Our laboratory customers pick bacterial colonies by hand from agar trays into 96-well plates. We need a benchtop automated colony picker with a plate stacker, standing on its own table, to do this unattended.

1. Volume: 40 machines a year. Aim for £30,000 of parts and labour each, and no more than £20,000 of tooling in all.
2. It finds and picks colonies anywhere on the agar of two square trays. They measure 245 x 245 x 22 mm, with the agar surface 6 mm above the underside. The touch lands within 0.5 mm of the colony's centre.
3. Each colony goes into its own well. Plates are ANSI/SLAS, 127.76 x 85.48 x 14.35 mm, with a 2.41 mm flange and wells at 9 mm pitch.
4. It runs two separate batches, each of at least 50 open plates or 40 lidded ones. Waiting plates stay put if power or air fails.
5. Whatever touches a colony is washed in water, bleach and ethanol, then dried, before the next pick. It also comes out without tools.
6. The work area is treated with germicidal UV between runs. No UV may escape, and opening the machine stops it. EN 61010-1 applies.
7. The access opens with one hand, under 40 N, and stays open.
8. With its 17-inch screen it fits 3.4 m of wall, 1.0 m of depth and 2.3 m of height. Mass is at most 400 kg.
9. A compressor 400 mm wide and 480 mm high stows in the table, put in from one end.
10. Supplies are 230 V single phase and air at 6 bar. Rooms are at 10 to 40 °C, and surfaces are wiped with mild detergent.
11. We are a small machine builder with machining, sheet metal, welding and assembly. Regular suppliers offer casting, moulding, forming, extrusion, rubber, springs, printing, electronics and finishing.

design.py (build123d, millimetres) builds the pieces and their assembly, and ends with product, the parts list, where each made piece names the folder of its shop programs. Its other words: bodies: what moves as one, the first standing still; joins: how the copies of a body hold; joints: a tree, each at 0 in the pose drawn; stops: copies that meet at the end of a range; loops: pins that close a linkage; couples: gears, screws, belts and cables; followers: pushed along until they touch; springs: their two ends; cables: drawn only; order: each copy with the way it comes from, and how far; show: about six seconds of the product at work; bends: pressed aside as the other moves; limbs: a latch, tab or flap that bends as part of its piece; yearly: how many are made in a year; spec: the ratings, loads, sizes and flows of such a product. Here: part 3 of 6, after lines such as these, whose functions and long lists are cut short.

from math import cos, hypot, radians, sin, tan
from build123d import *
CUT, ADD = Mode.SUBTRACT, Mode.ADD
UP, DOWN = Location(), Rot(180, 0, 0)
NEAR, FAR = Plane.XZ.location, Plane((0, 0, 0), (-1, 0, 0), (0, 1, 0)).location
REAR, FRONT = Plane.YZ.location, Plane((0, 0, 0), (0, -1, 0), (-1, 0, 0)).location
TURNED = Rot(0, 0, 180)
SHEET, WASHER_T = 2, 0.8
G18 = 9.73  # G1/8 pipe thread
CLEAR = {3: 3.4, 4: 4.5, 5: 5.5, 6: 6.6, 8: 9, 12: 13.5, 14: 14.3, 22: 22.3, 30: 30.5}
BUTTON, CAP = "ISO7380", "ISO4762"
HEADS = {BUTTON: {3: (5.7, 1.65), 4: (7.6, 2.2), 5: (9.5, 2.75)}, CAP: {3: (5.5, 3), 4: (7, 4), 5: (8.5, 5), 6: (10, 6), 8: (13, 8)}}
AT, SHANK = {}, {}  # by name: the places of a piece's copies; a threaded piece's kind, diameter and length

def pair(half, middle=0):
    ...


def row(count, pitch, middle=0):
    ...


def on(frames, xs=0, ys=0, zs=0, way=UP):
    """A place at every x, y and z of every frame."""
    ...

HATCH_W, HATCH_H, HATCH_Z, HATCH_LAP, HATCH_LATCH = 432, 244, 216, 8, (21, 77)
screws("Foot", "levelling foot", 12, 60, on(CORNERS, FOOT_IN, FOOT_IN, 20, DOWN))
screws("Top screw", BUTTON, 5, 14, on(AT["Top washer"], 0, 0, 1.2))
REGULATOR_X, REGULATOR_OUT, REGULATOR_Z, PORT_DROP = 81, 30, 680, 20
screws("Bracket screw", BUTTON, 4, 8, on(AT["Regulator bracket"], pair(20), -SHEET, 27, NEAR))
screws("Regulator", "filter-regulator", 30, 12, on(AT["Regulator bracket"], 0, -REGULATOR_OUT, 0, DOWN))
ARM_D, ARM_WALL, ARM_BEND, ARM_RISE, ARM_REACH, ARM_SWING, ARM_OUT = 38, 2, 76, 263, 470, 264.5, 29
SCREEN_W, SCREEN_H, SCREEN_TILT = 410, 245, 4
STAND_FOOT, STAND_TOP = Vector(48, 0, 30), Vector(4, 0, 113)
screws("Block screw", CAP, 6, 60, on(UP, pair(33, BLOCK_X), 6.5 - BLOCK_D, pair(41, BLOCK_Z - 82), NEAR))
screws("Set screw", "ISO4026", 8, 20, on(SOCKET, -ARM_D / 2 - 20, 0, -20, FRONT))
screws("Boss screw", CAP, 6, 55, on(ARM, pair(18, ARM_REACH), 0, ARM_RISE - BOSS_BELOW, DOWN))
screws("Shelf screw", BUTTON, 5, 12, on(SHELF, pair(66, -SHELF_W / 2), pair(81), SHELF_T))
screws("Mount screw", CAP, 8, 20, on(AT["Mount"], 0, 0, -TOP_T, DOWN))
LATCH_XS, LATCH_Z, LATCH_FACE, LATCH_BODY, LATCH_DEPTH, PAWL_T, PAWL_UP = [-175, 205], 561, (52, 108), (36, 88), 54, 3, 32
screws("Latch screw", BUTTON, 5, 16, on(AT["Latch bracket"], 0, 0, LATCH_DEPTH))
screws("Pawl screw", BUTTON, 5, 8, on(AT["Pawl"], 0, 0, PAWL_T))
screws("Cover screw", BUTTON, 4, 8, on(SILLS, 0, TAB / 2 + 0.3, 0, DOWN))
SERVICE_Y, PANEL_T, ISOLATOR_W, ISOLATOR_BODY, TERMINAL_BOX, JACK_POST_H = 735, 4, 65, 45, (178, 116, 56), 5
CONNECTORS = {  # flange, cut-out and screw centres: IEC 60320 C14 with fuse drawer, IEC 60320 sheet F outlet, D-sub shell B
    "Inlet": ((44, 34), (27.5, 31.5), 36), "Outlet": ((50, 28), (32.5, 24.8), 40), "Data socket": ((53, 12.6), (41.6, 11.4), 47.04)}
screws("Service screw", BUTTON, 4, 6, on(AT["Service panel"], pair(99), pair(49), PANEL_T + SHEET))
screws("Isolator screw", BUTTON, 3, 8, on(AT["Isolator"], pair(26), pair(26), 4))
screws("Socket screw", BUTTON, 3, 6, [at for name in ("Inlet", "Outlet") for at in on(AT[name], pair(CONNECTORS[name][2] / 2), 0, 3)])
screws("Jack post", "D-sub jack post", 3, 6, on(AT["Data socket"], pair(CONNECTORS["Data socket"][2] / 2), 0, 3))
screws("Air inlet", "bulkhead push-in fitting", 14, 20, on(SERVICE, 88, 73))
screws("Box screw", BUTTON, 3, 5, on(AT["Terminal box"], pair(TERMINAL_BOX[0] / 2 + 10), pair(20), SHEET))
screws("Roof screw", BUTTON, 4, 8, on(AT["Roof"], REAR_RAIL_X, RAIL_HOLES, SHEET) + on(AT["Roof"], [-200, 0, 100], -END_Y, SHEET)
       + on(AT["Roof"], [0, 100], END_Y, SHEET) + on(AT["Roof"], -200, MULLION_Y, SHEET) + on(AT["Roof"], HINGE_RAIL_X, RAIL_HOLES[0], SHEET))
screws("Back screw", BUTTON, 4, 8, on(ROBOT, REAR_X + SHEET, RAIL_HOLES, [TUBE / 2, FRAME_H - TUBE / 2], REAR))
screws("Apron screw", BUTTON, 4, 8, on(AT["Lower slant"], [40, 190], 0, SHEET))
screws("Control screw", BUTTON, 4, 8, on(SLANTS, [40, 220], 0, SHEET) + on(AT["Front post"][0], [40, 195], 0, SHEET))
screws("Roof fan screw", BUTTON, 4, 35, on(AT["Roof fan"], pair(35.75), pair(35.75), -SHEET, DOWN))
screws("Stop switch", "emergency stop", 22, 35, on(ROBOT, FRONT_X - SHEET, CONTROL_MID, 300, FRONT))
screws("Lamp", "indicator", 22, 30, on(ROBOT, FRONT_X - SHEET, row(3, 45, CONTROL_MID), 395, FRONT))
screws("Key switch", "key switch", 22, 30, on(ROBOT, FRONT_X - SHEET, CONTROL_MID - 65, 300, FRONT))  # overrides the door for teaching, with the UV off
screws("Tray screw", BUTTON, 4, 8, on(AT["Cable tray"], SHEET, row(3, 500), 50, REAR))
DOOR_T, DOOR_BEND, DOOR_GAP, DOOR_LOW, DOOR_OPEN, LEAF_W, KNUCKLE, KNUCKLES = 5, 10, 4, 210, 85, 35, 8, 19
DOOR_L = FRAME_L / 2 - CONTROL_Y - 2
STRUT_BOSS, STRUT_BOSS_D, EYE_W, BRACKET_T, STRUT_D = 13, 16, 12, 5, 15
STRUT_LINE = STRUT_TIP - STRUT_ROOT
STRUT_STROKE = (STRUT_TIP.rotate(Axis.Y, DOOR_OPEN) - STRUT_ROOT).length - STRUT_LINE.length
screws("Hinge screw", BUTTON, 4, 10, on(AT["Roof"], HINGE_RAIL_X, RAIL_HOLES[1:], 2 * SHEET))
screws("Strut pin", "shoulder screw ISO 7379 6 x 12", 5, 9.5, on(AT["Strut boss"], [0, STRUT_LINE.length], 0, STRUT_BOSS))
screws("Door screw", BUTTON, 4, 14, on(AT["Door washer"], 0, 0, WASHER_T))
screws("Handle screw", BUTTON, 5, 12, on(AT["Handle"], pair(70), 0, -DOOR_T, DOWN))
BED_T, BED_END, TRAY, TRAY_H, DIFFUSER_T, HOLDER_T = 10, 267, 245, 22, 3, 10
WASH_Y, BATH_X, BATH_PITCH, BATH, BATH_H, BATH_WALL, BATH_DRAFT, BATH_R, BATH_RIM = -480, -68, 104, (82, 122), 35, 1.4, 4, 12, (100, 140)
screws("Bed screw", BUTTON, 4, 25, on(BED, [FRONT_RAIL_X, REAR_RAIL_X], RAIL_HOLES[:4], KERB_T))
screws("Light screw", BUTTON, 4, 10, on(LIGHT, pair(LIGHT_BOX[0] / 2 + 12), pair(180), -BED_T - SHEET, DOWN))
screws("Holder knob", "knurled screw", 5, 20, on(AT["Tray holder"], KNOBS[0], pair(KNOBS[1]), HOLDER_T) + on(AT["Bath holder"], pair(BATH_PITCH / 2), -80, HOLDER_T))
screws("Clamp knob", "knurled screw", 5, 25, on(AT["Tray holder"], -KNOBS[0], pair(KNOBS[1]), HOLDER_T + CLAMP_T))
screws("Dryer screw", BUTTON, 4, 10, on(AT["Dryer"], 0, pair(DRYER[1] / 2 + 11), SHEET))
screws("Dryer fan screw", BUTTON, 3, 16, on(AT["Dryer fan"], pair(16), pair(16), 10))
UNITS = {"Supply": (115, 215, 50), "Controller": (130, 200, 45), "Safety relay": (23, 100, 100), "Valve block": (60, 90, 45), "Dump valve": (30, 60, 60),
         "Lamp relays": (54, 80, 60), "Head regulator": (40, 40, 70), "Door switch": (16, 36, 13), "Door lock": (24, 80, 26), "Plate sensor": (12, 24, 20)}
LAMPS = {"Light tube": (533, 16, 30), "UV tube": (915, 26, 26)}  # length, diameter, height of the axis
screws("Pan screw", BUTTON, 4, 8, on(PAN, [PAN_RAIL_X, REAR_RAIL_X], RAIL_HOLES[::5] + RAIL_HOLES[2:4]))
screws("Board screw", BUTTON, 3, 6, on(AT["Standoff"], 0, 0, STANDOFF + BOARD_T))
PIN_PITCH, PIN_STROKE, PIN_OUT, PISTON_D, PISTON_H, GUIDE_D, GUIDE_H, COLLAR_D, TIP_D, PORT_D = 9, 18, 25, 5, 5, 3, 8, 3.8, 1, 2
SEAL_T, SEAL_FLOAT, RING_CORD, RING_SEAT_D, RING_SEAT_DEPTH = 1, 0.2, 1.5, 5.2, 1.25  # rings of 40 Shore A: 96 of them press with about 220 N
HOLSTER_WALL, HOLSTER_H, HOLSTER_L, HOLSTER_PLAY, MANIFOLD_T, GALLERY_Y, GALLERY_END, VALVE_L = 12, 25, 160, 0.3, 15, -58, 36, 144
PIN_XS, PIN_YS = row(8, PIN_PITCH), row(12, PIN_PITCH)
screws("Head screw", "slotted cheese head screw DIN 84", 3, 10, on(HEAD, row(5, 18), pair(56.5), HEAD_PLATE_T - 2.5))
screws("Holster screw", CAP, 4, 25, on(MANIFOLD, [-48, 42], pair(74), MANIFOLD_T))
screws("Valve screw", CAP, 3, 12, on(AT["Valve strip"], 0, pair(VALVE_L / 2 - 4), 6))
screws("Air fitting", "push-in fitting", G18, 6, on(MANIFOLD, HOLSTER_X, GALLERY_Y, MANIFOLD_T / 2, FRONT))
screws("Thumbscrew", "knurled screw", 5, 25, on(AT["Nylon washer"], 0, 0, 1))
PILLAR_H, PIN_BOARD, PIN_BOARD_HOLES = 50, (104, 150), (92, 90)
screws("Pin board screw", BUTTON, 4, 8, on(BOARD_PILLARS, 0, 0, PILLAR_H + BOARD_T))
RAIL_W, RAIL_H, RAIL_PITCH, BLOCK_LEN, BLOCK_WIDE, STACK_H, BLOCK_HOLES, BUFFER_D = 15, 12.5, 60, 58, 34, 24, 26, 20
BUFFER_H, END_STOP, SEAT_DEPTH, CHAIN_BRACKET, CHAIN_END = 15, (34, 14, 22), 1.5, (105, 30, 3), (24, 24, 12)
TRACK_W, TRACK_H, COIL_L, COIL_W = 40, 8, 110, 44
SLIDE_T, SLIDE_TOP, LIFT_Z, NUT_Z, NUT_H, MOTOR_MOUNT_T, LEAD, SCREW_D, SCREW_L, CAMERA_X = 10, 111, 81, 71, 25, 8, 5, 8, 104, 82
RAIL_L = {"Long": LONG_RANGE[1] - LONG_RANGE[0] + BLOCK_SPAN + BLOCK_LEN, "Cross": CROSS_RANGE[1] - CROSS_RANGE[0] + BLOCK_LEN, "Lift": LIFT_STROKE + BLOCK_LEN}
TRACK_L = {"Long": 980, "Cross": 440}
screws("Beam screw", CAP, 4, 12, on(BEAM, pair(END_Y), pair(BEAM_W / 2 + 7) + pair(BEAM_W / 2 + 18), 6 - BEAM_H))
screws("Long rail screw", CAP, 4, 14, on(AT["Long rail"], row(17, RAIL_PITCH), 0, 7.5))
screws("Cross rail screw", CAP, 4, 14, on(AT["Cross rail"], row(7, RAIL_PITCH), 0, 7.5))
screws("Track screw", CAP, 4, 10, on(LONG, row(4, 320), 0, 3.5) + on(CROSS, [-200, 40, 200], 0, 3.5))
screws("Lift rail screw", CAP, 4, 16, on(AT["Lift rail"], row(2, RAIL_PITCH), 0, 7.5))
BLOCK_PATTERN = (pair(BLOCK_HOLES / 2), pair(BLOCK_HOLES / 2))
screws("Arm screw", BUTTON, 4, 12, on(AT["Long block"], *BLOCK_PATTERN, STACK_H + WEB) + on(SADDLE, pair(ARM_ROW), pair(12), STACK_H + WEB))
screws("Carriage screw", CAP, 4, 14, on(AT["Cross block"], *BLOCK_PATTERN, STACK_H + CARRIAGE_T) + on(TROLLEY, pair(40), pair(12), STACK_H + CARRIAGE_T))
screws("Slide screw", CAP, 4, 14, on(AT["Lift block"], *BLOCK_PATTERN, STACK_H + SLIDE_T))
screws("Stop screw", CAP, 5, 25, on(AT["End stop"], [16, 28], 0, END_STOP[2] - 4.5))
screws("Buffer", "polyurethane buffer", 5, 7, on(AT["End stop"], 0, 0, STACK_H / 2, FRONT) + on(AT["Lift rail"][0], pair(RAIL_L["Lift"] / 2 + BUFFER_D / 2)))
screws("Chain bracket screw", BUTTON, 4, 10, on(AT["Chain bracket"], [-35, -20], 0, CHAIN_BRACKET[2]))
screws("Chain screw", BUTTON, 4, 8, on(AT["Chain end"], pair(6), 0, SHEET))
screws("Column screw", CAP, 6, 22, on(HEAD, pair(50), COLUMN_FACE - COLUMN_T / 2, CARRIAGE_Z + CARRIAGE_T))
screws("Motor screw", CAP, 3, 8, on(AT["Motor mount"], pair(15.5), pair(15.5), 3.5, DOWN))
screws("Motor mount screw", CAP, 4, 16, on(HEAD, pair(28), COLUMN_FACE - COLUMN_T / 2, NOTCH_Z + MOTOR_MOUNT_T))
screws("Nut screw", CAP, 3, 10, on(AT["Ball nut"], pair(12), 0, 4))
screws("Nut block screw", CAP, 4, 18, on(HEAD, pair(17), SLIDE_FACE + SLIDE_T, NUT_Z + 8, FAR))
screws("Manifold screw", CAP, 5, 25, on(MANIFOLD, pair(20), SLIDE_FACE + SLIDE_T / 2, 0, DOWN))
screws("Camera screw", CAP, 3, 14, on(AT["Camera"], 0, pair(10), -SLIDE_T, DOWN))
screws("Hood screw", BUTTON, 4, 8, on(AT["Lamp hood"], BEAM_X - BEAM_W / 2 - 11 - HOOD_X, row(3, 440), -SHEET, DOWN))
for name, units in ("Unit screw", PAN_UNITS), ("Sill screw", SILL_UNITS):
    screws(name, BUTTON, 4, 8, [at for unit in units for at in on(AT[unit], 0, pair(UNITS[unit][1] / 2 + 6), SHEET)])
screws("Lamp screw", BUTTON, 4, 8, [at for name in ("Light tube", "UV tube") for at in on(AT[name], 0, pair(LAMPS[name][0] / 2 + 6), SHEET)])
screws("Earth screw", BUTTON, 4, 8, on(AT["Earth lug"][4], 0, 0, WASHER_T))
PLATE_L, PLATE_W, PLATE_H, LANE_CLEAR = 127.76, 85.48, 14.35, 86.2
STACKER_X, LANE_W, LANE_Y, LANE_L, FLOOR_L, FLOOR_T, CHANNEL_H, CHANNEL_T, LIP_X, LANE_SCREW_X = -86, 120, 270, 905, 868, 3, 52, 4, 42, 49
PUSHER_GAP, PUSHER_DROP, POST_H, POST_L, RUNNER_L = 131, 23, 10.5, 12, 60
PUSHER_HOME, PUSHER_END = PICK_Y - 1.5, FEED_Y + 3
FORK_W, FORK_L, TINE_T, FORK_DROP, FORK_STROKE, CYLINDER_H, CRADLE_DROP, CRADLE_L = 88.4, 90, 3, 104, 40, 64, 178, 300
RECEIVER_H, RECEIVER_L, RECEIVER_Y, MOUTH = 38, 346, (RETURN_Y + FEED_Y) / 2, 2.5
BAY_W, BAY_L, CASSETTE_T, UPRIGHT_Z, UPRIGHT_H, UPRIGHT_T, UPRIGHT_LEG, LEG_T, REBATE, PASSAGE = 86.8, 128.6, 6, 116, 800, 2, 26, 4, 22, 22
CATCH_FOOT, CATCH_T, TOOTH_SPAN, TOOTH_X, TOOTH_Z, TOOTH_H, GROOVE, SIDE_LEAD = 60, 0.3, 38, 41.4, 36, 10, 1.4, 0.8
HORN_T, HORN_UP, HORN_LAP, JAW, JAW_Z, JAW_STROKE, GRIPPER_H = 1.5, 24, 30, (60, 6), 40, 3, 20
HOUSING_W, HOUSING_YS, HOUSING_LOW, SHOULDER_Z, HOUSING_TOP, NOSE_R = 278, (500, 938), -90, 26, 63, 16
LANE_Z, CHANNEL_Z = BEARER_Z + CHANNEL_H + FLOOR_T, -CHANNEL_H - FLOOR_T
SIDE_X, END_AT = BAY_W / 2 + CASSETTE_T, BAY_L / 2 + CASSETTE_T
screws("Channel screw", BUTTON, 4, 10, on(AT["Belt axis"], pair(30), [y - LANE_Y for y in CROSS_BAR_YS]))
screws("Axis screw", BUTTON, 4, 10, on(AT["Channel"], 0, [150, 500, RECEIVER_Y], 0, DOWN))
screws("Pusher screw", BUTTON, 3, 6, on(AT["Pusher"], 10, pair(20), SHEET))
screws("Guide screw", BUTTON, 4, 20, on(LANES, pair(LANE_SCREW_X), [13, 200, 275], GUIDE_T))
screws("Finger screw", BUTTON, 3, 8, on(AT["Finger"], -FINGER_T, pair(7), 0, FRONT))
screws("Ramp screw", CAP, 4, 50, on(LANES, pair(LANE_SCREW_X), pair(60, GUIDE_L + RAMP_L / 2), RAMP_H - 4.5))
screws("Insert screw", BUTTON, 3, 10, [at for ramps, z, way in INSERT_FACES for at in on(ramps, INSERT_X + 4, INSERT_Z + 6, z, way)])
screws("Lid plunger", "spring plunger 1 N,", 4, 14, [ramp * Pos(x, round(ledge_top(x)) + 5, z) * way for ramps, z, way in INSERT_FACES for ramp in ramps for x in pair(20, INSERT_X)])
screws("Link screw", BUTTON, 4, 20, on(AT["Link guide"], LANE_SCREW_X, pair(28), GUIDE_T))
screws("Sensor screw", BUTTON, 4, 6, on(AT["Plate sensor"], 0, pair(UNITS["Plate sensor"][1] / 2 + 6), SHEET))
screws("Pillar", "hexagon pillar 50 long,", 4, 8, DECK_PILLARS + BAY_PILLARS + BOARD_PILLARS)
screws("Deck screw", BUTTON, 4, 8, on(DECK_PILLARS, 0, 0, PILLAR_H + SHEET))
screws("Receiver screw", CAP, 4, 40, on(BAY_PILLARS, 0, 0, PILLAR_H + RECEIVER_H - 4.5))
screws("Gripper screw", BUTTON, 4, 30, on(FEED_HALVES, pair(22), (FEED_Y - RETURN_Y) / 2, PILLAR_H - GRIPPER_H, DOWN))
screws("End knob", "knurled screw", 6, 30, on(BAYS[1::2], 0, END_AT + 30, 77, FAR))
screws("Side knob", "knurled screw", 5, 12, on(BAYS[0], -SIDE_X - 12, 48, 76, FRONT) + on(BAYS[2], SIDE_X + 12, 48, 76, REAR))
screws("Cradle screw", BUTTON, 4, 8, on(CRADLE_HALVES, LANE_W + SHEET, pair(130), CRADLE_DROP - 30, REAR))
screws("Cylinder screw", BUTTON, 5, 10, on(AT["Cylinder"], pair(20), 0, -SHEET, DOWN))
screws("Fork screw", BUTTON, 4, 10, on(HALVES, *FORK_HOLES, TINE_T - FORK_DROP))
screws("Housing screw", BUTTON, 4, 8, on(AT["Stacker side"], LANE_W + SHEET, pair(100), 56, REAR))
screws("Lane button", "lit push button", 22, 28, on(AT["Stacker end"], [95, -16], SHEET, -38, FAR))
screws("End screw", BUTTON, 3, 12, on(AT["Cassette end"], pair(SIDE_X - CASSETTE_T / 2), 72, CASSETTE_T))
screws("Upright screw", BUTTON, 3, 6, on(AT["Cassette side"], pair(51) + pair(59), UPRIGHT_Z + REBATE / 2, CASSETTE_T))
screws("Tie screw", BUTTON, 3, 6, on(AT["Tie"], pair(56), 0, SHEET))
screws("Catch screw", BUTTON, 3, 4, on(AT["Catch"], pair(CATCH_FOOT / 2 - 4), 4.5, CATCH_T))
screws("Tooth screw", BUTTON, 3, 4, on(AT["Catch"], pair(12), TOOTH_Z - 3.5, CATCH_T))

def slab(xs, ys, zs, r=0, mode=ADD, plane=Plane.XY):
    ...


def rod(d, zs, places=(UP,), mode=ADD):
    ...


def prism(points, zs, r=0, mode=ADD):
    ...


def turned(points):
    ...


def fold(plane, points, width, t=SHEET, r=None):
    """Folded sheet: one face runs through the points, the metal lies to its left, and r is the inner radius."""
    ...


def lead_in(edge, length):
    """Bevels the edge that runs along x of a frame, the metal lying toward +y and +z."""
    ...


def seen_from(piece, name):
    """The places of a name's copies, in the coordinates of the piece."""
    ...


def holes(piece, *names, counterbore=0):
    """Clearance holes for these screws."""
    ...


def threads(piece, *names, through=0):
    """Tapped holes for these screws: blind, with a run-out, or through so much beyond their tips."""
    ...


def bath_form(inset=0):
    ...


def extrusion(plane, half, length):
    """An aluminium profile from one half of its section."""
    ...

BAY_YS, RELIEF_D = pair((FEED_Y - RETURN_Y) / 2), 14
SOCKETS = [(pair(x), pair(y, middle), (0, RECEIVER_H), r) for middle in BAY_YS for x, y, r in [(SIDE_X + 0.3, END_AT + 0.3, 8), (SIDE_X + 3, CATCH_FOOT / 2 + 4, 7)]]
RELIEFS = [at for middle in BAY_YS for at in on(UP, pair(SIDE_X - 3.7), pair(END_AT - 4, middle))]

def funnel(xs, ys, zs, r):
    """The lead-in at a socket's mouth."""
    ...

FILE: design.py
def make_receiver():
    with BuildPart() as receiver:
        slab(pair(LANE_W / 2), pair(RECEIVER_L / 2), (0, RECEIVER_H), 1)
        for socket in SOCKETS:
            slab(*socket, CUT)
            funnel(*socket)
        rod(RELIEF_D, (0, RECEIVER_H), RELIEFS, CUT)
        with Locations(*on(RELIEFS, 0, 0, RECEIVER_H - MOUTH / 2)):
            Cone(RELIEF_D / 2, RELIEF_D / 2 + MOUTH, MOUTH, mode=CUT)
        threads("Receiver", "Gripper screw")
        holes("Receiver", "Receiver screw", counterbore=7.5)
        rod(6, (0, -32), seen_from("Receiver", "End knob"), CUT)
        for name in "Side knob", "Housing screw":
            seats = [at for at in seen_from("Receiver", name) if at.position.X < 0]
            rod(SHANK[name][1], (0, -14), seats + [Rot(0, 180, 0) * Pos(0, 0, -2 * at.position.Z) * at for at in seats], CUT)
    return receiver.part


def make_stacker_side():
    x, length = HOUSING_W / 2, HOUSING_YS[1] - HOUSING_YS[0]
    with BuildPart() as side:
        fold(Plane.XZ, [(x, HOUSING_LOW), (x, SHOULDER_Z), (LANE_W + SHEET, SHOULDER_Z), (LANE_W + SHEET, HOUSING_TOP)], length)
        fillet(side.edges().filter_by(Axis.X).group_by(Axis.Z)[-1], NOSE_R)
        holes("Stacker side", "Housing screw")
    return side.part


def make_stacker_end():
    with BuildPart() as end:
        fold(Plane.YZ, [(SHEET, HOUSING_LOW), (SHEET, HOUSING_TOP), (RECEIVER_Y + RECEIVER_L / 2 + 0.5 - HOUSING_YS[1], HOUSING_TOP)], 2 * LANE_W, r=NOSE_R)
        slab(pair(HOUSING_W / 2), (HOUSING_LOW, SHOULDER_Z), (-SHEET, 0), 2, plane=Plane.XZ)
        holes("Stacker end", "Lane button")
    return end.part


UPRIGHT_SECTION = [(10, BAY_L / 2), (21, END_AT - UPRIGHT_T), (BAY_W / 2, END_AT - UPRIGHT_T), (BAY_W / 2, END_AT - UPRIGHT_LEG),
                   (BAY_W / 2 + LEG_T, END_AT - UPRIGHT_LEG), (BAY_W / 2 + LEG_T, END_AT), (20.6, END_AT), (9.6, BAY_L / 2 + UPRIGHT_T)]


def make_upright():
    with BuildPart() as upright:
        extrusion(Plane.XY.offset(UPRIGHT_H / 2), UPRIGHT_SECTION, UPRIGHT_H)
        rod(3.4, pair(5), on(UP, 0, BAY_L / 2, 14, FAR), CUT)
        threads("Upright", "Upright screw", "Tie screw")
    return upright.part


CATCH_WINDOW = pair(TOOTH_SPAN / 2 + 2), (TOOTH_Z - TOOTH_H - 2, TOOTH_Z + 3.5), (0, CASSETTE_T), 3.5
TINE_GROOVE = pair(FORK_L / 2 + 2), (-8, FORK_STROKE + 6), (0, GROOVE), 6.5
HORN_GROOVE = pair(TOOTH_SPAN / 2 + 2), (-8, FORK_STROKE + HORN_UP + 6), (0, GROOVE + HORN_T), 6.5


def make_cassette_side():
    with BuildPart() as side:
        slab(pair(BAY_L / 2), (0, UPRIGHT_Z + REBATE), (0, CASSETTE_T))
        slab(pair(BAY_L / 2), (UPRIGHT_Z, UPRIGHT_Z + REBATE), (0, LEG_T), mode=CUT)
        chamfer(side.edges().filter_by(Axis.Y).group_by(Axis.Z)[0], SIDE_LEAD)
        slab(*TINE_GROOVE, CUT)
        slab(*HORN_GROOVE, CUT)
        slab(*CATCH_WINDOW, CUT)
        holes("Cassette side", "Upright screw")
        threads("Cassette side", "End screw")
        threads("Cassette side", "Catch screw", through=2)
    return side.part


def make_cassette_end():
    with BuildPart() as end:
        slab(pair(SIDE_X), (PASSAGE, UPRIGHT_Z), (0, CASSETTE_T))
        slab(pair(JAW[0] / 2 + 2), (0, JAW_Z + JAW[1] / 2 + 2), (0, CASSETTE_T), 2, CUT)
        lead_in(Pos(0, PASSAGE), 2 * SIDE_X)  # centres a rising plate
        lead_in(Pos(0, UPRIGHT_Z) * TURNED, 2 * SIDE_X)  # and a sinking one
        holes("Cassette end", "End screw")
    return end.part


def make_catch():  # the stack's weight on the tooth presses this leaf's top on the cassette's side
    with BuildPart() as catch:
        slab(pair(CATCH_FOOT / 2), (0.5, 8.5), (0, CATCH_T), 1)
        slab(pair(TOOTH_SPAN / 2), (0.5, TOOTH_Z + 7), (0, CATCH_T), 1)
        holes("Catch", "Catch screw", "Tooth screw")
    return catch.part


def make_tooth():
    reach, low = TOOTH_X - SIDE_X, TOOTH_Z - TOOTH_H
    with BuildPart() as tooth:
        with BuildSketch(Plane.YZ):
            Polygon((low, 0), (low, -2), (TOOTH_Z - 1, reach), (TOOTH_Z, reach), (TOOTH_Z, 0), align=None)
        extrude(amount=TOOTH_SPAN / 2, both=True)
        threads("Tooth", "Tooth screw", through=6)
    return tooth.part


def make_tie():
    with BuildPart() as tie:
        slab(pair(BAY_L / 2), pair(8), (0, SHEET), 3)
        holes("Tie", "Tie screw")
    return tie.part


# Bought parts
def hexagon(across, zs, mode=ADD):
    with BuildSketch(Plane.XY.offset(zs[0])) as outline:
        RegularPolygon(across / 2, 6, major_radius=False)
    extrude(outline.sketch, zs[1] - zs[0], mode=mode)


def make_ring(outside, bore, height):
    with BuildPart() as ring:
        rod(outside, (0, height))
        if bore:
            rod(bore, (0, height), mode=CUT)
    return ring.part


def make_nut(d, across, height):
    with BuildPart() as nut:
        hexagon(across, (0, height))
        rod(d, (0, height), mode=CUT)
    return nut.part


def make_screw(name):
    kind, d, length = SHANK[name]
    head, high = HEADS[kind][d]
    crown = [(head / 2, high)] if kind == CAP else [(head / 2, 0.15 * high), (0.39 * head, 0.7 * high), (0.22 * head, high)]
    with BuildPart() as screw:
        turned([(0, -length), (d / 2, -length), (d / 2, 0), (head / 2, 0), *crown, (0, high)])
        hexagon(0.6 * d, (0.45 * high, high), CUT)
    return screw.part


def make_headed(name, head, high, edge=1):
    """A round head on a threaded shank: knobs, buffers, lamps and fittings."""
    _, d, length = SHANK[name]
    with BuildPart() as piece:
        rod(head, (0, high))
        fillet(piece.edges().sort_by(Axis.Z)[-1], edge)
        rod(d, (-length, 0))
    return piece.part


def make_fitting(name):
    with BuildPart() as fitting:
        add(make_headed(name, SHANK[name][1] + 4, 14))
        rod(4, (-SHANK[name][2], 14), mode=CUT)
    return fitting.part


def make_head_screw():
    with BuildPart() as screw:
        add(make_headed("Head screw", 5.5, 2, 0.3))
        slab(pair(3), pair(0.4), (1.1, 2), mode=CUT)
    return screw.part


def make_set_screw():
    with BuildPart() as screw:
        rod(8, (-20, 0))
        hexagon(4, (-3, 0), CUT)
    return screw.part


def make_strut_pin():
    with BuildPart() as pin:
        turned([(0, -9.5), (2.5, -9.5), (2.5, 0), (3, 0), (3, EYE_W), (5, EYE_W), (5, EYE_W + 4.5), (0, EYE_W + 4.5)])
    return pin.part


def make_pillar():
    with BuildPart() as pillar:
        hexagon(7, (0, PILLAR_H))
        rod(4, (-SHANK["Pillar"][2], 0))
        rod(4, (PILLAR_H - 12, PILLAR_H), mode=CUT)
    return pillar.part


def make_foot():
    with BuildPart() as foot:
        turned([(0, 20), (34, 20), (34, 14), (24, 6), (11, 2), (11, -8), (6, -8), (6, -60), (0, -60)])
    return foot.part


def make_clinch_nut(d, shank, body):
    with BuildPart() as nut:
        turned([(d / 2, -0.9), (shank / 2, -0.9), (shank / 2, 0), (body / 2, 0), (body / 2, 2), (d / 2, 2)])
    return nut.part


def make_arm_cap():
    bore = ARM_D / 2 - ARM_WALL + 0.02
    with BuildPart() as cap:
        turned([(0, -10), (bore, -10), (bore, 0), (ARM_D / 2, 0), (ARM_D / 2 - 1, 2), (0, 2)])
    return cap.part


def make_earth_lug():
    with BuildPart() as lug:
        add(make_ring(9, 4.3, WASHER_T))
        slab(pair(2), (-16, -4), (0, WASHER_T))
        rod(4.5, (8, 18), on(UP, 0, 0, 2.25, NEAR))
    return lug.part


def make_grommet(hole, t=SHEET):
    r = hole / 2
    with BuildPart() as grommet:
        turned([(r - 1.5, 1), (r + 1.5, 1), (r + 1.5, 0), (r, 0), (r, -t), (r + 0.7, -t), (r, -t - 2), (r - 1.5, -t - 2)])
    return grommet.part


def latch_face(width, height, thick):
    slab(pair(width / 2), (width / 2 - height / 2, height / 2), (0, thick))
    rod(width, (0, thick), on(UP, 0, width / 2 - height / 2))


def make_latch():
    with BuildPart() as latch:
        latch_face(*LATCH_FACE, 5)
        fillet(latch.edges().filter_by(Axis.Z).group_by(Axis.Y)[-1], 4)
        slab(pair(10), (31, 49), (1, 5), 1, CUT)
        slab(pair(26), (26, 27), (4, 5), mode=CUT)
        rod(26, (5, 6.5), on(UP, 0, 4))
        rod(14, (5, 6), on(UP, 0, -28))
        slab(pair(4), pair(0.8, -28), (3, 6), mode=CUT)
        slab(pair(LATCH_BODY[0] / 2), pair(LATCH_BODY[1] / 2), (-38, 0), 4)
        rod(18, (-LATCH_DEPTH, -38), on(UP, 0, PAWL_UP) + on(UP, 0, -15, 4))
        threads("Latch", "Pawl screw", "Latch screw", through=2)
    return latch.part


def make_latch_bracket():
    x = LATCH_BODY[0] / 2 + 3
    with BuildPart() as bracket:
        fold(Plane.XZ, [(x, 0), (x, LATCH_DEPTH), (-x, LATCH_DEPTH), (-x, 0)], 28)
        holes("Latch bracket", "Latch screw")
    return bracket.part


def make_hatch_latch():
    w, h = HATCH_LATCH
    with BuildPart() as latch:
        latch_face(w, h, 3)
        slab(pair(w / 2 - 3), (10 - h / 2, h / 2 - 4), (3, 5), 3)
        slab(pair(w / 2 - 2.5), pair(h / 2 - 6.5), (-2 * SHEET, 0), 1.5)
        threads("Hatch latch", "Pawl screw", through=1)
    return latch.part


def make_regulator():
    with BuildPart() as regulator:
        slab(pair(20), pair(20), (0, 46), 6)
        turned([(0, 0), (15, 0), (15, -12), (14, -12), (14, -46), (11, -51), (0, -51)])
        for d, xs in (13, pair(27)), (9, pair(31)), (12, (31, 33)), (12, (-33, -31)):  # push-in ports with their release collars
            rod(d, xs, on(UP, 0, 0, PORT_DROP, REAR))
        rod(4, pair(33), on(UP, 0, 0, PORT_DROP, REAR), CUT)
        rod(G18, (-6, 0), seen_from("Regulator", "Gauge"), CUT)
        rod(30, (46, 54))
        for turn in row(12, 30):  # grips of the knob
            slab((13.2, 15), pair(1), (-46, -20), mode=CUT, plane=Plane(Rot(0, 0, turn)))
    return regulator.part


def make_gauge():
    with BuildPart() as gauge:
        turned([(0, -6), (G18 / 2, -6), (G18 / 2, 0), (19, 0), (19, 18), (16.5, 18), (16.5, 16), (0, 16)])
        slab((-4, 13), pair(0.8), (16, 17), plane=Plane(Rot(0, 0, 20)))
        for turn in row(11, 27, -90):
            slab((13.5, 16), pair(0.3), (15.7, 16), mode=CUT, plane=Plane(Rot(0, 0, turn)))
    return gauge.part


def make_bowl():
    with BuildPart() as bowl:
        turned([(17, 46), (17, 100), (11, 110), (5, 110), (5, 124), (0, 124), (0, 107), (10, 107), (15, 99), (15, 46)])
    return bowl.part


def make_monitor_strut():
    line = STAND_TOP - STAND_FOOT
    with BuildPart() as strut:
        rod(12, (0, line.length), [Plane(STAND_FOOT, z_dir=line).location])
    return strut.part


def make_monitor_base():
    with BuildPart() as base:
        with BuildSketch(Pos(-8, 0, 0)):
            Ellipse(70, 104)
        extrude(amount=10)
        turned([(0, 10), (48, 10), (37, 20), (17, 26), (0, 27)])
        slab((28, 56), pair(20), (10, STAND_FOOT.Z), 5)
        rod(23, pair(20), [Pos(STAND_FOOT - (4, 0, 0)) * FAR])
        add(make_monitor_strut(), mode=CUT)
    return base.part


def make_monitor():
    face = Plane(Pos(-37, 0, 33) * Rot(0, SCREEN_TILT, 0) * REAR)
    with BuildPart() as monitor:
        slab(pair(SCREEN_W / 2), (0, SCREEN_H), (0, 12), 5, plane=face)
        slab(pair(SCREEN_W / 2 - 12), (18, SCREEN_H - 12), (0, 1), mode=CUT, plane=face)
        slab(pair(132), (43, 192), (12, 27), 10, plane=face)
        for u in row(4, 55):
            for v in row(3, 6, 176):
                slab(pair(22, u), pair(1.2, v), (25, 27), mode=CUT, plane=face)
        for u in row(5, 18, -110):
            rod(7, (12, 13), on(face.location, u, 12))
        rod(7, (9, 12), on(face.location, pair(SCREEN_W / 2 - 10), [10, SCREEN_H - 10]), CUT)
        rod(25, pair(27), [Pos(STAND_TOP - (4, 0, 0)) * FAR])
        add(make_monitor_strut(), mode=CUT)
    return monitor.part


def make_isolator():
    with BuildPart() as isolator:
        slab(pair(ISOLATOR_W / 2), pair(ISOLATOR_W / 2), (0, 4), 4)
        rod(ISOLATOR_BODY, (-45, 0))
        rod(8.1, (-12, 4), mode=CUT)
        holes("Isolator", "Isolator screw")
    return isolator.part


def make_isolator_handle():
    with BuildPart() as handle:
        turned([(0, -12), (4, -12), (4, 4.2), (31, 4.2), (29, 16), (0, 16)])
        prism([(-24, 0), (-14, -7), (27, -7), (27, 7), (-14, 7)], (16, 33), 2)
    return handle.part


def make_socket(name):
    (length, width), (hole_l, hole_w), _ = CONNECTORS[name]
    with BuildPart() as socket:
        slab(pair(length / 2), pair(width / 2), (0, 3), 3)
        slab(pair(hole_l / 2 - 0.2), pair(hole_w / 2 - 0.2), (-20, 0), 1.5)
        slab(*((pair(19), pair(4)) if name == "Data socket" else (pair(12), pair(8))), (-11, 3), 1, CUT)
        holes(name, "Socket screw", "Jack post")
    return socket.part


def make_plug(nose, body, gap=0):
    with BuildPart() as plug:
        slab(pair(nose[0] / 2), pair(nose[1] / 2 + 0.02), (-13, gap), 1)
        slab(pair(body[0] / 2), pair(body[1] / 2), (gap, 32), 4)
        rod(10, (32, 46))
    return plug.part


def make_jack_post():
    with BuildPart() as post:
        hexagon(4.75, (0, JACK_POST_H))
        rod(3, (-SHANK["Jack post"][2], 0))
    return post.part


def make_key_switch():
    with BuildPart() as switch:
        add(make_headed("Key switch", 28, 10, 2))
        slab(pair(1), pair(5), (5, 10), mode=CUT)
    return switch.part


def make_lock_plate():
    with BuildPart() as plate:
        slab(pair(30), pair(10), (0, 16.8), 2)
        threads("Lock plate", "Door screw")
    return plate.part


def make_door_seal():
    with BuildPart() as seal:
        slab(pair(106), pair(6), (0, DOOR_GAP))
    return seal.part


def make_port_ring():
    with BuildPart() as ring:
        Torus((PORT_D + RING_CORD) / 2, RING_CORD / 2)
    return ring.part


def make_chain_end():
    length, w, h = CHAIN_END
    with BuildPart() as end:
        slab(pair(length / 2), pair(w / 2), (0, h))
        slab(pair(length / 2), pair(w / 2 - SHEET), (SHEET, h), mode=CUT)
        holes("Chain end", "Chain screw")
    return end.part


def make_lid_plunger():
    length = SHANK["Lid plunger"][2]
    with BuildPart() as plunger:
        rod(4, (-length, 0))
        rod(1.8, (-length - 1.3, -length))
        fillet(plunger.edges().sort_by(Axis.Z)[0], 0.8)
        slab(pair(2), pair(0.3), (-1, 0), mode=CUT)
    return plunger.part


def make_gripper():
    with BuildPart() as gripper:
        slab(pair(JAW[0] / 2), (CASSETTE_T + 1, CASSETTE_T + 18), pair(GRIPPER_H / 2), 2)
        rod(12, (CASSETTE_T + 3, CASSETTE_T + 10 + JAW_STROKE), [FAR], CUT)
        rod(5.1, (CASSETTE_T, CASSETTE_T + 3), [FAR], CUT)
        holes("Gripper", "Gripper screw")
    return gripper.part


def make_jaw():
    with BuildPart() as jaw:
        slab(pair(JAW[0] / 2), (0.6, CASSETTE_T), pair(JAW[1] / 2))
        rod(5, (CASSETTE_T, CASSETTE_T + 3 + JAW_STROKE), [FAR])
        rod(11.9, (CASSETTE_T + 3 + JAW_STROKE, CASSETTE_T + 10 + JAW_STROKE), [FAR])
    return jaw.part


def make_mains_plug():  # BS 1363
    with BuildPart() as plug:
        prism([(24, 24), (-24, 24), (-24, -4), (-11, -24), (11, -24), (24, -4)], (0, 22), 8)
        slab(pair(2), pair(4, -11), (-22, 0))
        for x in pair(11):
            slab(pair(3.2, x), pair(2, 11), (-18, 0))
    return plug.part


def make_stop_switch():
    with BuildPart() as switch:
        add(make_headed("Stop switch", 60, 4))
        rod(16.2, (-12, 4), mode=CUT)
    return switch.part


def make_stop_button():
    with BuildPart() as button:
        turned([(0, -7), (8, -7), (8, 14), (20, 16), (20, 24), (12, 28), (0, 29)])
    return button.part


def make_bumper():
    with BuildPart() as bumper:
        turned([(0, 0), (5, 0), (4.2, -2), (0, -2)])
    return bumper.part


def make_bezel():
    return make_ring(26, 22, 2)


def make_fan(name, size, high, screw):
    with BuildPart() as fan:
        slab(pair(size / 2), pair(size / 2), (0, high), 3)
        rod(size - 4, (0, high), mode=CUT)
        rod(size / 2.4, (0, high))
        for turn in 0, 90:
            slab(pair(size / 2), pair(1.5), (0, 2), plane=Plane(Rot(0, 0, turn)))
        holes(name, screw)
    return fan.part


def make_unit(name):
    w, length, h = UNITS[name]
    with BuildPart() as unit:
        slab(pair(w / 2), pair(length / 2), (0, h), 2)
        slab(pair(8), pair(length / 2 + 12), (0, SHEET), 2)
        rod(CLEAR[4], (0, SHEET), on(UP, 0, pair(length / 2 + 6)), CUT)
    return unit.part


def make_lamp(name):
    length, d, z = LAMPS[name]
    with BuildPart() as lamp:
        slab(pair(9), pair(length / 2 + 12), (0, SHEET), 2)
        for y in pair(length / 2 - 5):
            slab(pair(d / 2 + 2), pair(5, y), (0, z + d / 2 + 1), 2)
        rod(d, pair(length / 2 - 5), on(UP, 0, 0, z, FAR))
        holes(name, "Lamp screw")
    return lamp.part


def make_hinge_leaf(name):
    way, step = 1 if name == "Fixed leaf" else -1, DOOR_L / KNUCKLES
    ys, zs = row(KNUCKLES, step)[way < 0::2], (-KNUCKLE / 2, SHEET - KNUCKLE / 2)
    with BuildPart() as leaf:
        slab((way * 4.5, way * LEAF_W), pair(DOOR_L / 2), zs)
        for y in ys:
            slab((0, way * 4.5), pair(step / 2 - 0.1, y), zs)
        rod(KNUCKLE - 0.4, pair(step / 2 - 0.1), on(UP, 0, ys, 0, FAR))
        rod(3 if way > 0 else 3.1, pair(DOOR_L / 2), [FAR], ADD if way > 0 else CUT)
        holes(name, "Hinge screw" if way > 0 else "Door screw")
    return leaf.part


def strut_eye(x):
    rod(14, pair(EYE_W / 2 - 0.1), on(UP, x))
    rod(6.1, pair(EYE_W / 2), on(UP, x), CUT)


def make_strut_tube():
    end = STRUT_LINE.length - 35
    with BuildPart() as strut:
        rod(8, (5, 20), [REAR])
        rod(STRUT_D, (20, end), [REAR])
        rod(12, (26, end - 6), [REAR], CUT)
        rod(6.1, (26, end), [REAR], CUT)
        strut_eye(0)
    return strut.part


def make_strut_rod():
    piston = STRUT_LINE.length - 41 - STRUT_STROKE
    with BuildPart() as strut:
        rod(11.9, (piston - 12, piston), [REAR])
        rod(6, (piston, STRUT_LINE.length - 5), [REAR])
        strut_eye(STRUT_LINE.length)
    return strut.part


def make_handle():
    with BuildPart() as handle:
        slab(pair(78), (-10, 36), pair(8), 9, plane=Plane.XZ)
        slab(pair(62), (-10, 26), pair(8), 4, CUT, Plane.XZ)
        split(bisect_by=Plane.XY)
        threads("Handle", "Handle screw")
    return handle.part


def make_guide_rail(axis):
    with BuildPart() as rail:
        slab(pair(RAIL_L[axis] / 2), pair(RAIL_W / 2), (0, RAIL_H))
        for y in pair(RAIL_W / 2):
            slab(pair(RAIL_L[axis] / 2), pair(1.5, y), (6, 9), mode=CUT)
        holes(axis + " rail", axis + " rail screw", counterbore=7.5)
    return rail.part


def make_guide_block():
    with BuildPart() as block:
        slab(pair(BLOCK_LEN / 2), pair(BLOCK_WIDE / 2), (4.3, STACK_H))
        slab(pair(BLOCK_LEN / 2), pair(RAIL_W / 2 + 0.05), (0, RAIL_H + 0.05), mode=CUT)
        for y in pair(RAIL_W / 2):
            slab(pair(BLOCK_LEN / 2), pair(1.45, y), (6.05, 8.95))
        rod(4, (STACK_H - 6, STACK_H), on(UP, *BLOCK_PATTERN), CUT)
    return block.part


def make_track(axis):
    with BuildPart() as track:
        slab(pair(TRACK_L[axis] / 2), pair(TRACK_W / 2), (0, TRACK_H))
        holes(axis + " track", "Track screw", counterbore=7.5)
    return track.part


def make_coil(axis):
    with BuildPart() as coil:
        slab(pair(COIL_L / 2), pair(COIL_W / 2), (TRACK_H + 0.8, STACK_H), 3)
        threads(axis + " coil", "Arm screw", "Carriage screw", through=2)
    return coil.part


def make_lift_motor():
    with BuildPart() as motor:
        slab(pair(21), pair(21), (0, 62), 4)
        rod(22, (-2, 0))
        rod(SCREW_D + 0.05, (-2, 30), mode=CUT)
        threads("Lift motor", "Motor screw", through=1)
    return motor.part


def make_ball_screw():
    with BuildPart() as screw:
        rod(SCREW_D, (-SCREW_L, 30))
    return screw.part


def make_ball_nut():
    with BuildPart() as nut:
        slab(pair(16), pair(9), (0, 4), 5)
        rod(16, (-22, 0))
        rod(SCREW_D, (-22, 4), mode=CUT)
        holes("Ball nut", "Nut screw")
    return nut.part


def make_camera():
    with BuildPart() as camera:
        slab(pair(14.5), pair(21), (0, 29), 2)
        rod(27, (21, 58), on(UP, 0, 0, 14.5, NEAR))
        threads("Camera", "Camera screw", through=1)
    return camera.part


def make_valve_strip():
    with BuildPart() as strip:
        slab(pair(4.4), pair(VALVE_L / 2), (0, 6))
        slab(pair(4.4), pair(VALVE_L / 2 - 9), (6, 30))
        rod(PORT_D, (0, 10), on(UP, 0, PIN_YS + [GALLERY_Y]), CUT)
        rod(2.5, (GALLERY_Y - 2, PIN_YS[-1] + 2), on(UP, 0, 0, 10, FAR), CUT)
        holes("Valve strip", "Valve screw")
    return strip.part


def make_belt_axis():
    top, ends = -CHANNEL_Z - CHANNEL_T - PUSHER_DROP, (PUSHER_HOME - RUNNER_L / 2, PUSHER_END + RUNNER_L / 2)
    with BuildPart() as axis:
        slab(pair(15), (ends[0] - 25, LANE_L - 5), (0, top - 1))
        slab(pair(15), ends, (top - 10, top), mode=CUT)
        for x in pair(15):
            slab(pair(2, x), ends, (9, 13), mode=CUT)
        slab((-15, 50), (LANE_L - 47, LANE_L - 5), (0, 42), 3)
        threads("Belt axis", "Axis screw", through=1)
    return axis.part


def make_runner():
    with BuildPart() as runner:
        slab(pair(19), pair(RUNNER_L / 2), (-18.9, 0))
        slab(pair(15.1), pair(RUNNER_L / 2), (-15.1, -9.9), mode=CUT)
        slab(pair(13.1), pair(RUNNER_L / 2), (-19, -10), mode=CUT)
        threads("Runner", "Pusher screw", through=1)
    return runner.part


def make_cylinder():
    with BuildPart() as cylinder:
        slab(pair(30), pair(18), (0, CYLINDER_H), 3)
        slab(pair(14), (17, 46), (0, CYLINDER_H - 6), 2)
        rod(16, (10, 18 + FORK_STROKE), mode=CUT)
        rod(8.1, (12, CYLINDER_H), on(UP, row(3, 21)), CUT)
        threads("Cylinder", "Cylinder screw", through=1)
    return cylinder.part


def make_piston():
    top = CRADLE_DROP - FORK_DROP
    with BuildPart() as piston:
        slab(pair(29), pair(16), (top - 8, top), 3)
        rod(8, (12, top - 8), on(UP, row(3, 21)))
        rod(15.9, (10, 18))
        threads("Piston", "Fork screw", through=1)
    return piston.part


def make_brush():  # its base fills the bath's floor; the head circles the pins through its rows
    with BuildPart() as brush:
        add(Pos(0, 0, -BATH_WALL - 0.2) * bath_form(BATH_WALL + 0.2))
        split(bisect_by=Plane.XY.offset(6), keep=Keep.BOTTOM)
        for x in row(7, PIN_PITCH):
            slab(pair(2, x), pair(52), (6, 20), 1.5)
    return brush.part


def make_agar_tray():
    with BuildPart() as tray:
        slab(pair(TRAY / 2), pair(TRAY / 2), (0, TRAY_H), 8)
        slab(pair(TRAY / 2 - 2), pair(TRAY / 2 - 2), (6, TRAY_H), 6, CUT)
    return tray.part


def make_microplate():  # ANSI/SLAS 96-well plate
    with BuildPart() as plate:
        slab(pair(PLATE_W / 2), pair(PLATE_L / 2), (0, 2.41), 3.2)
        slab(pair(81.5 / 2), pair(123.8 / 2), (2.41, PLATE_H), 2)
        rod(6.8, (1.5, PLATE_H), on(UP, PIN_XS, PIN_YS), CUT)
    return plate.part
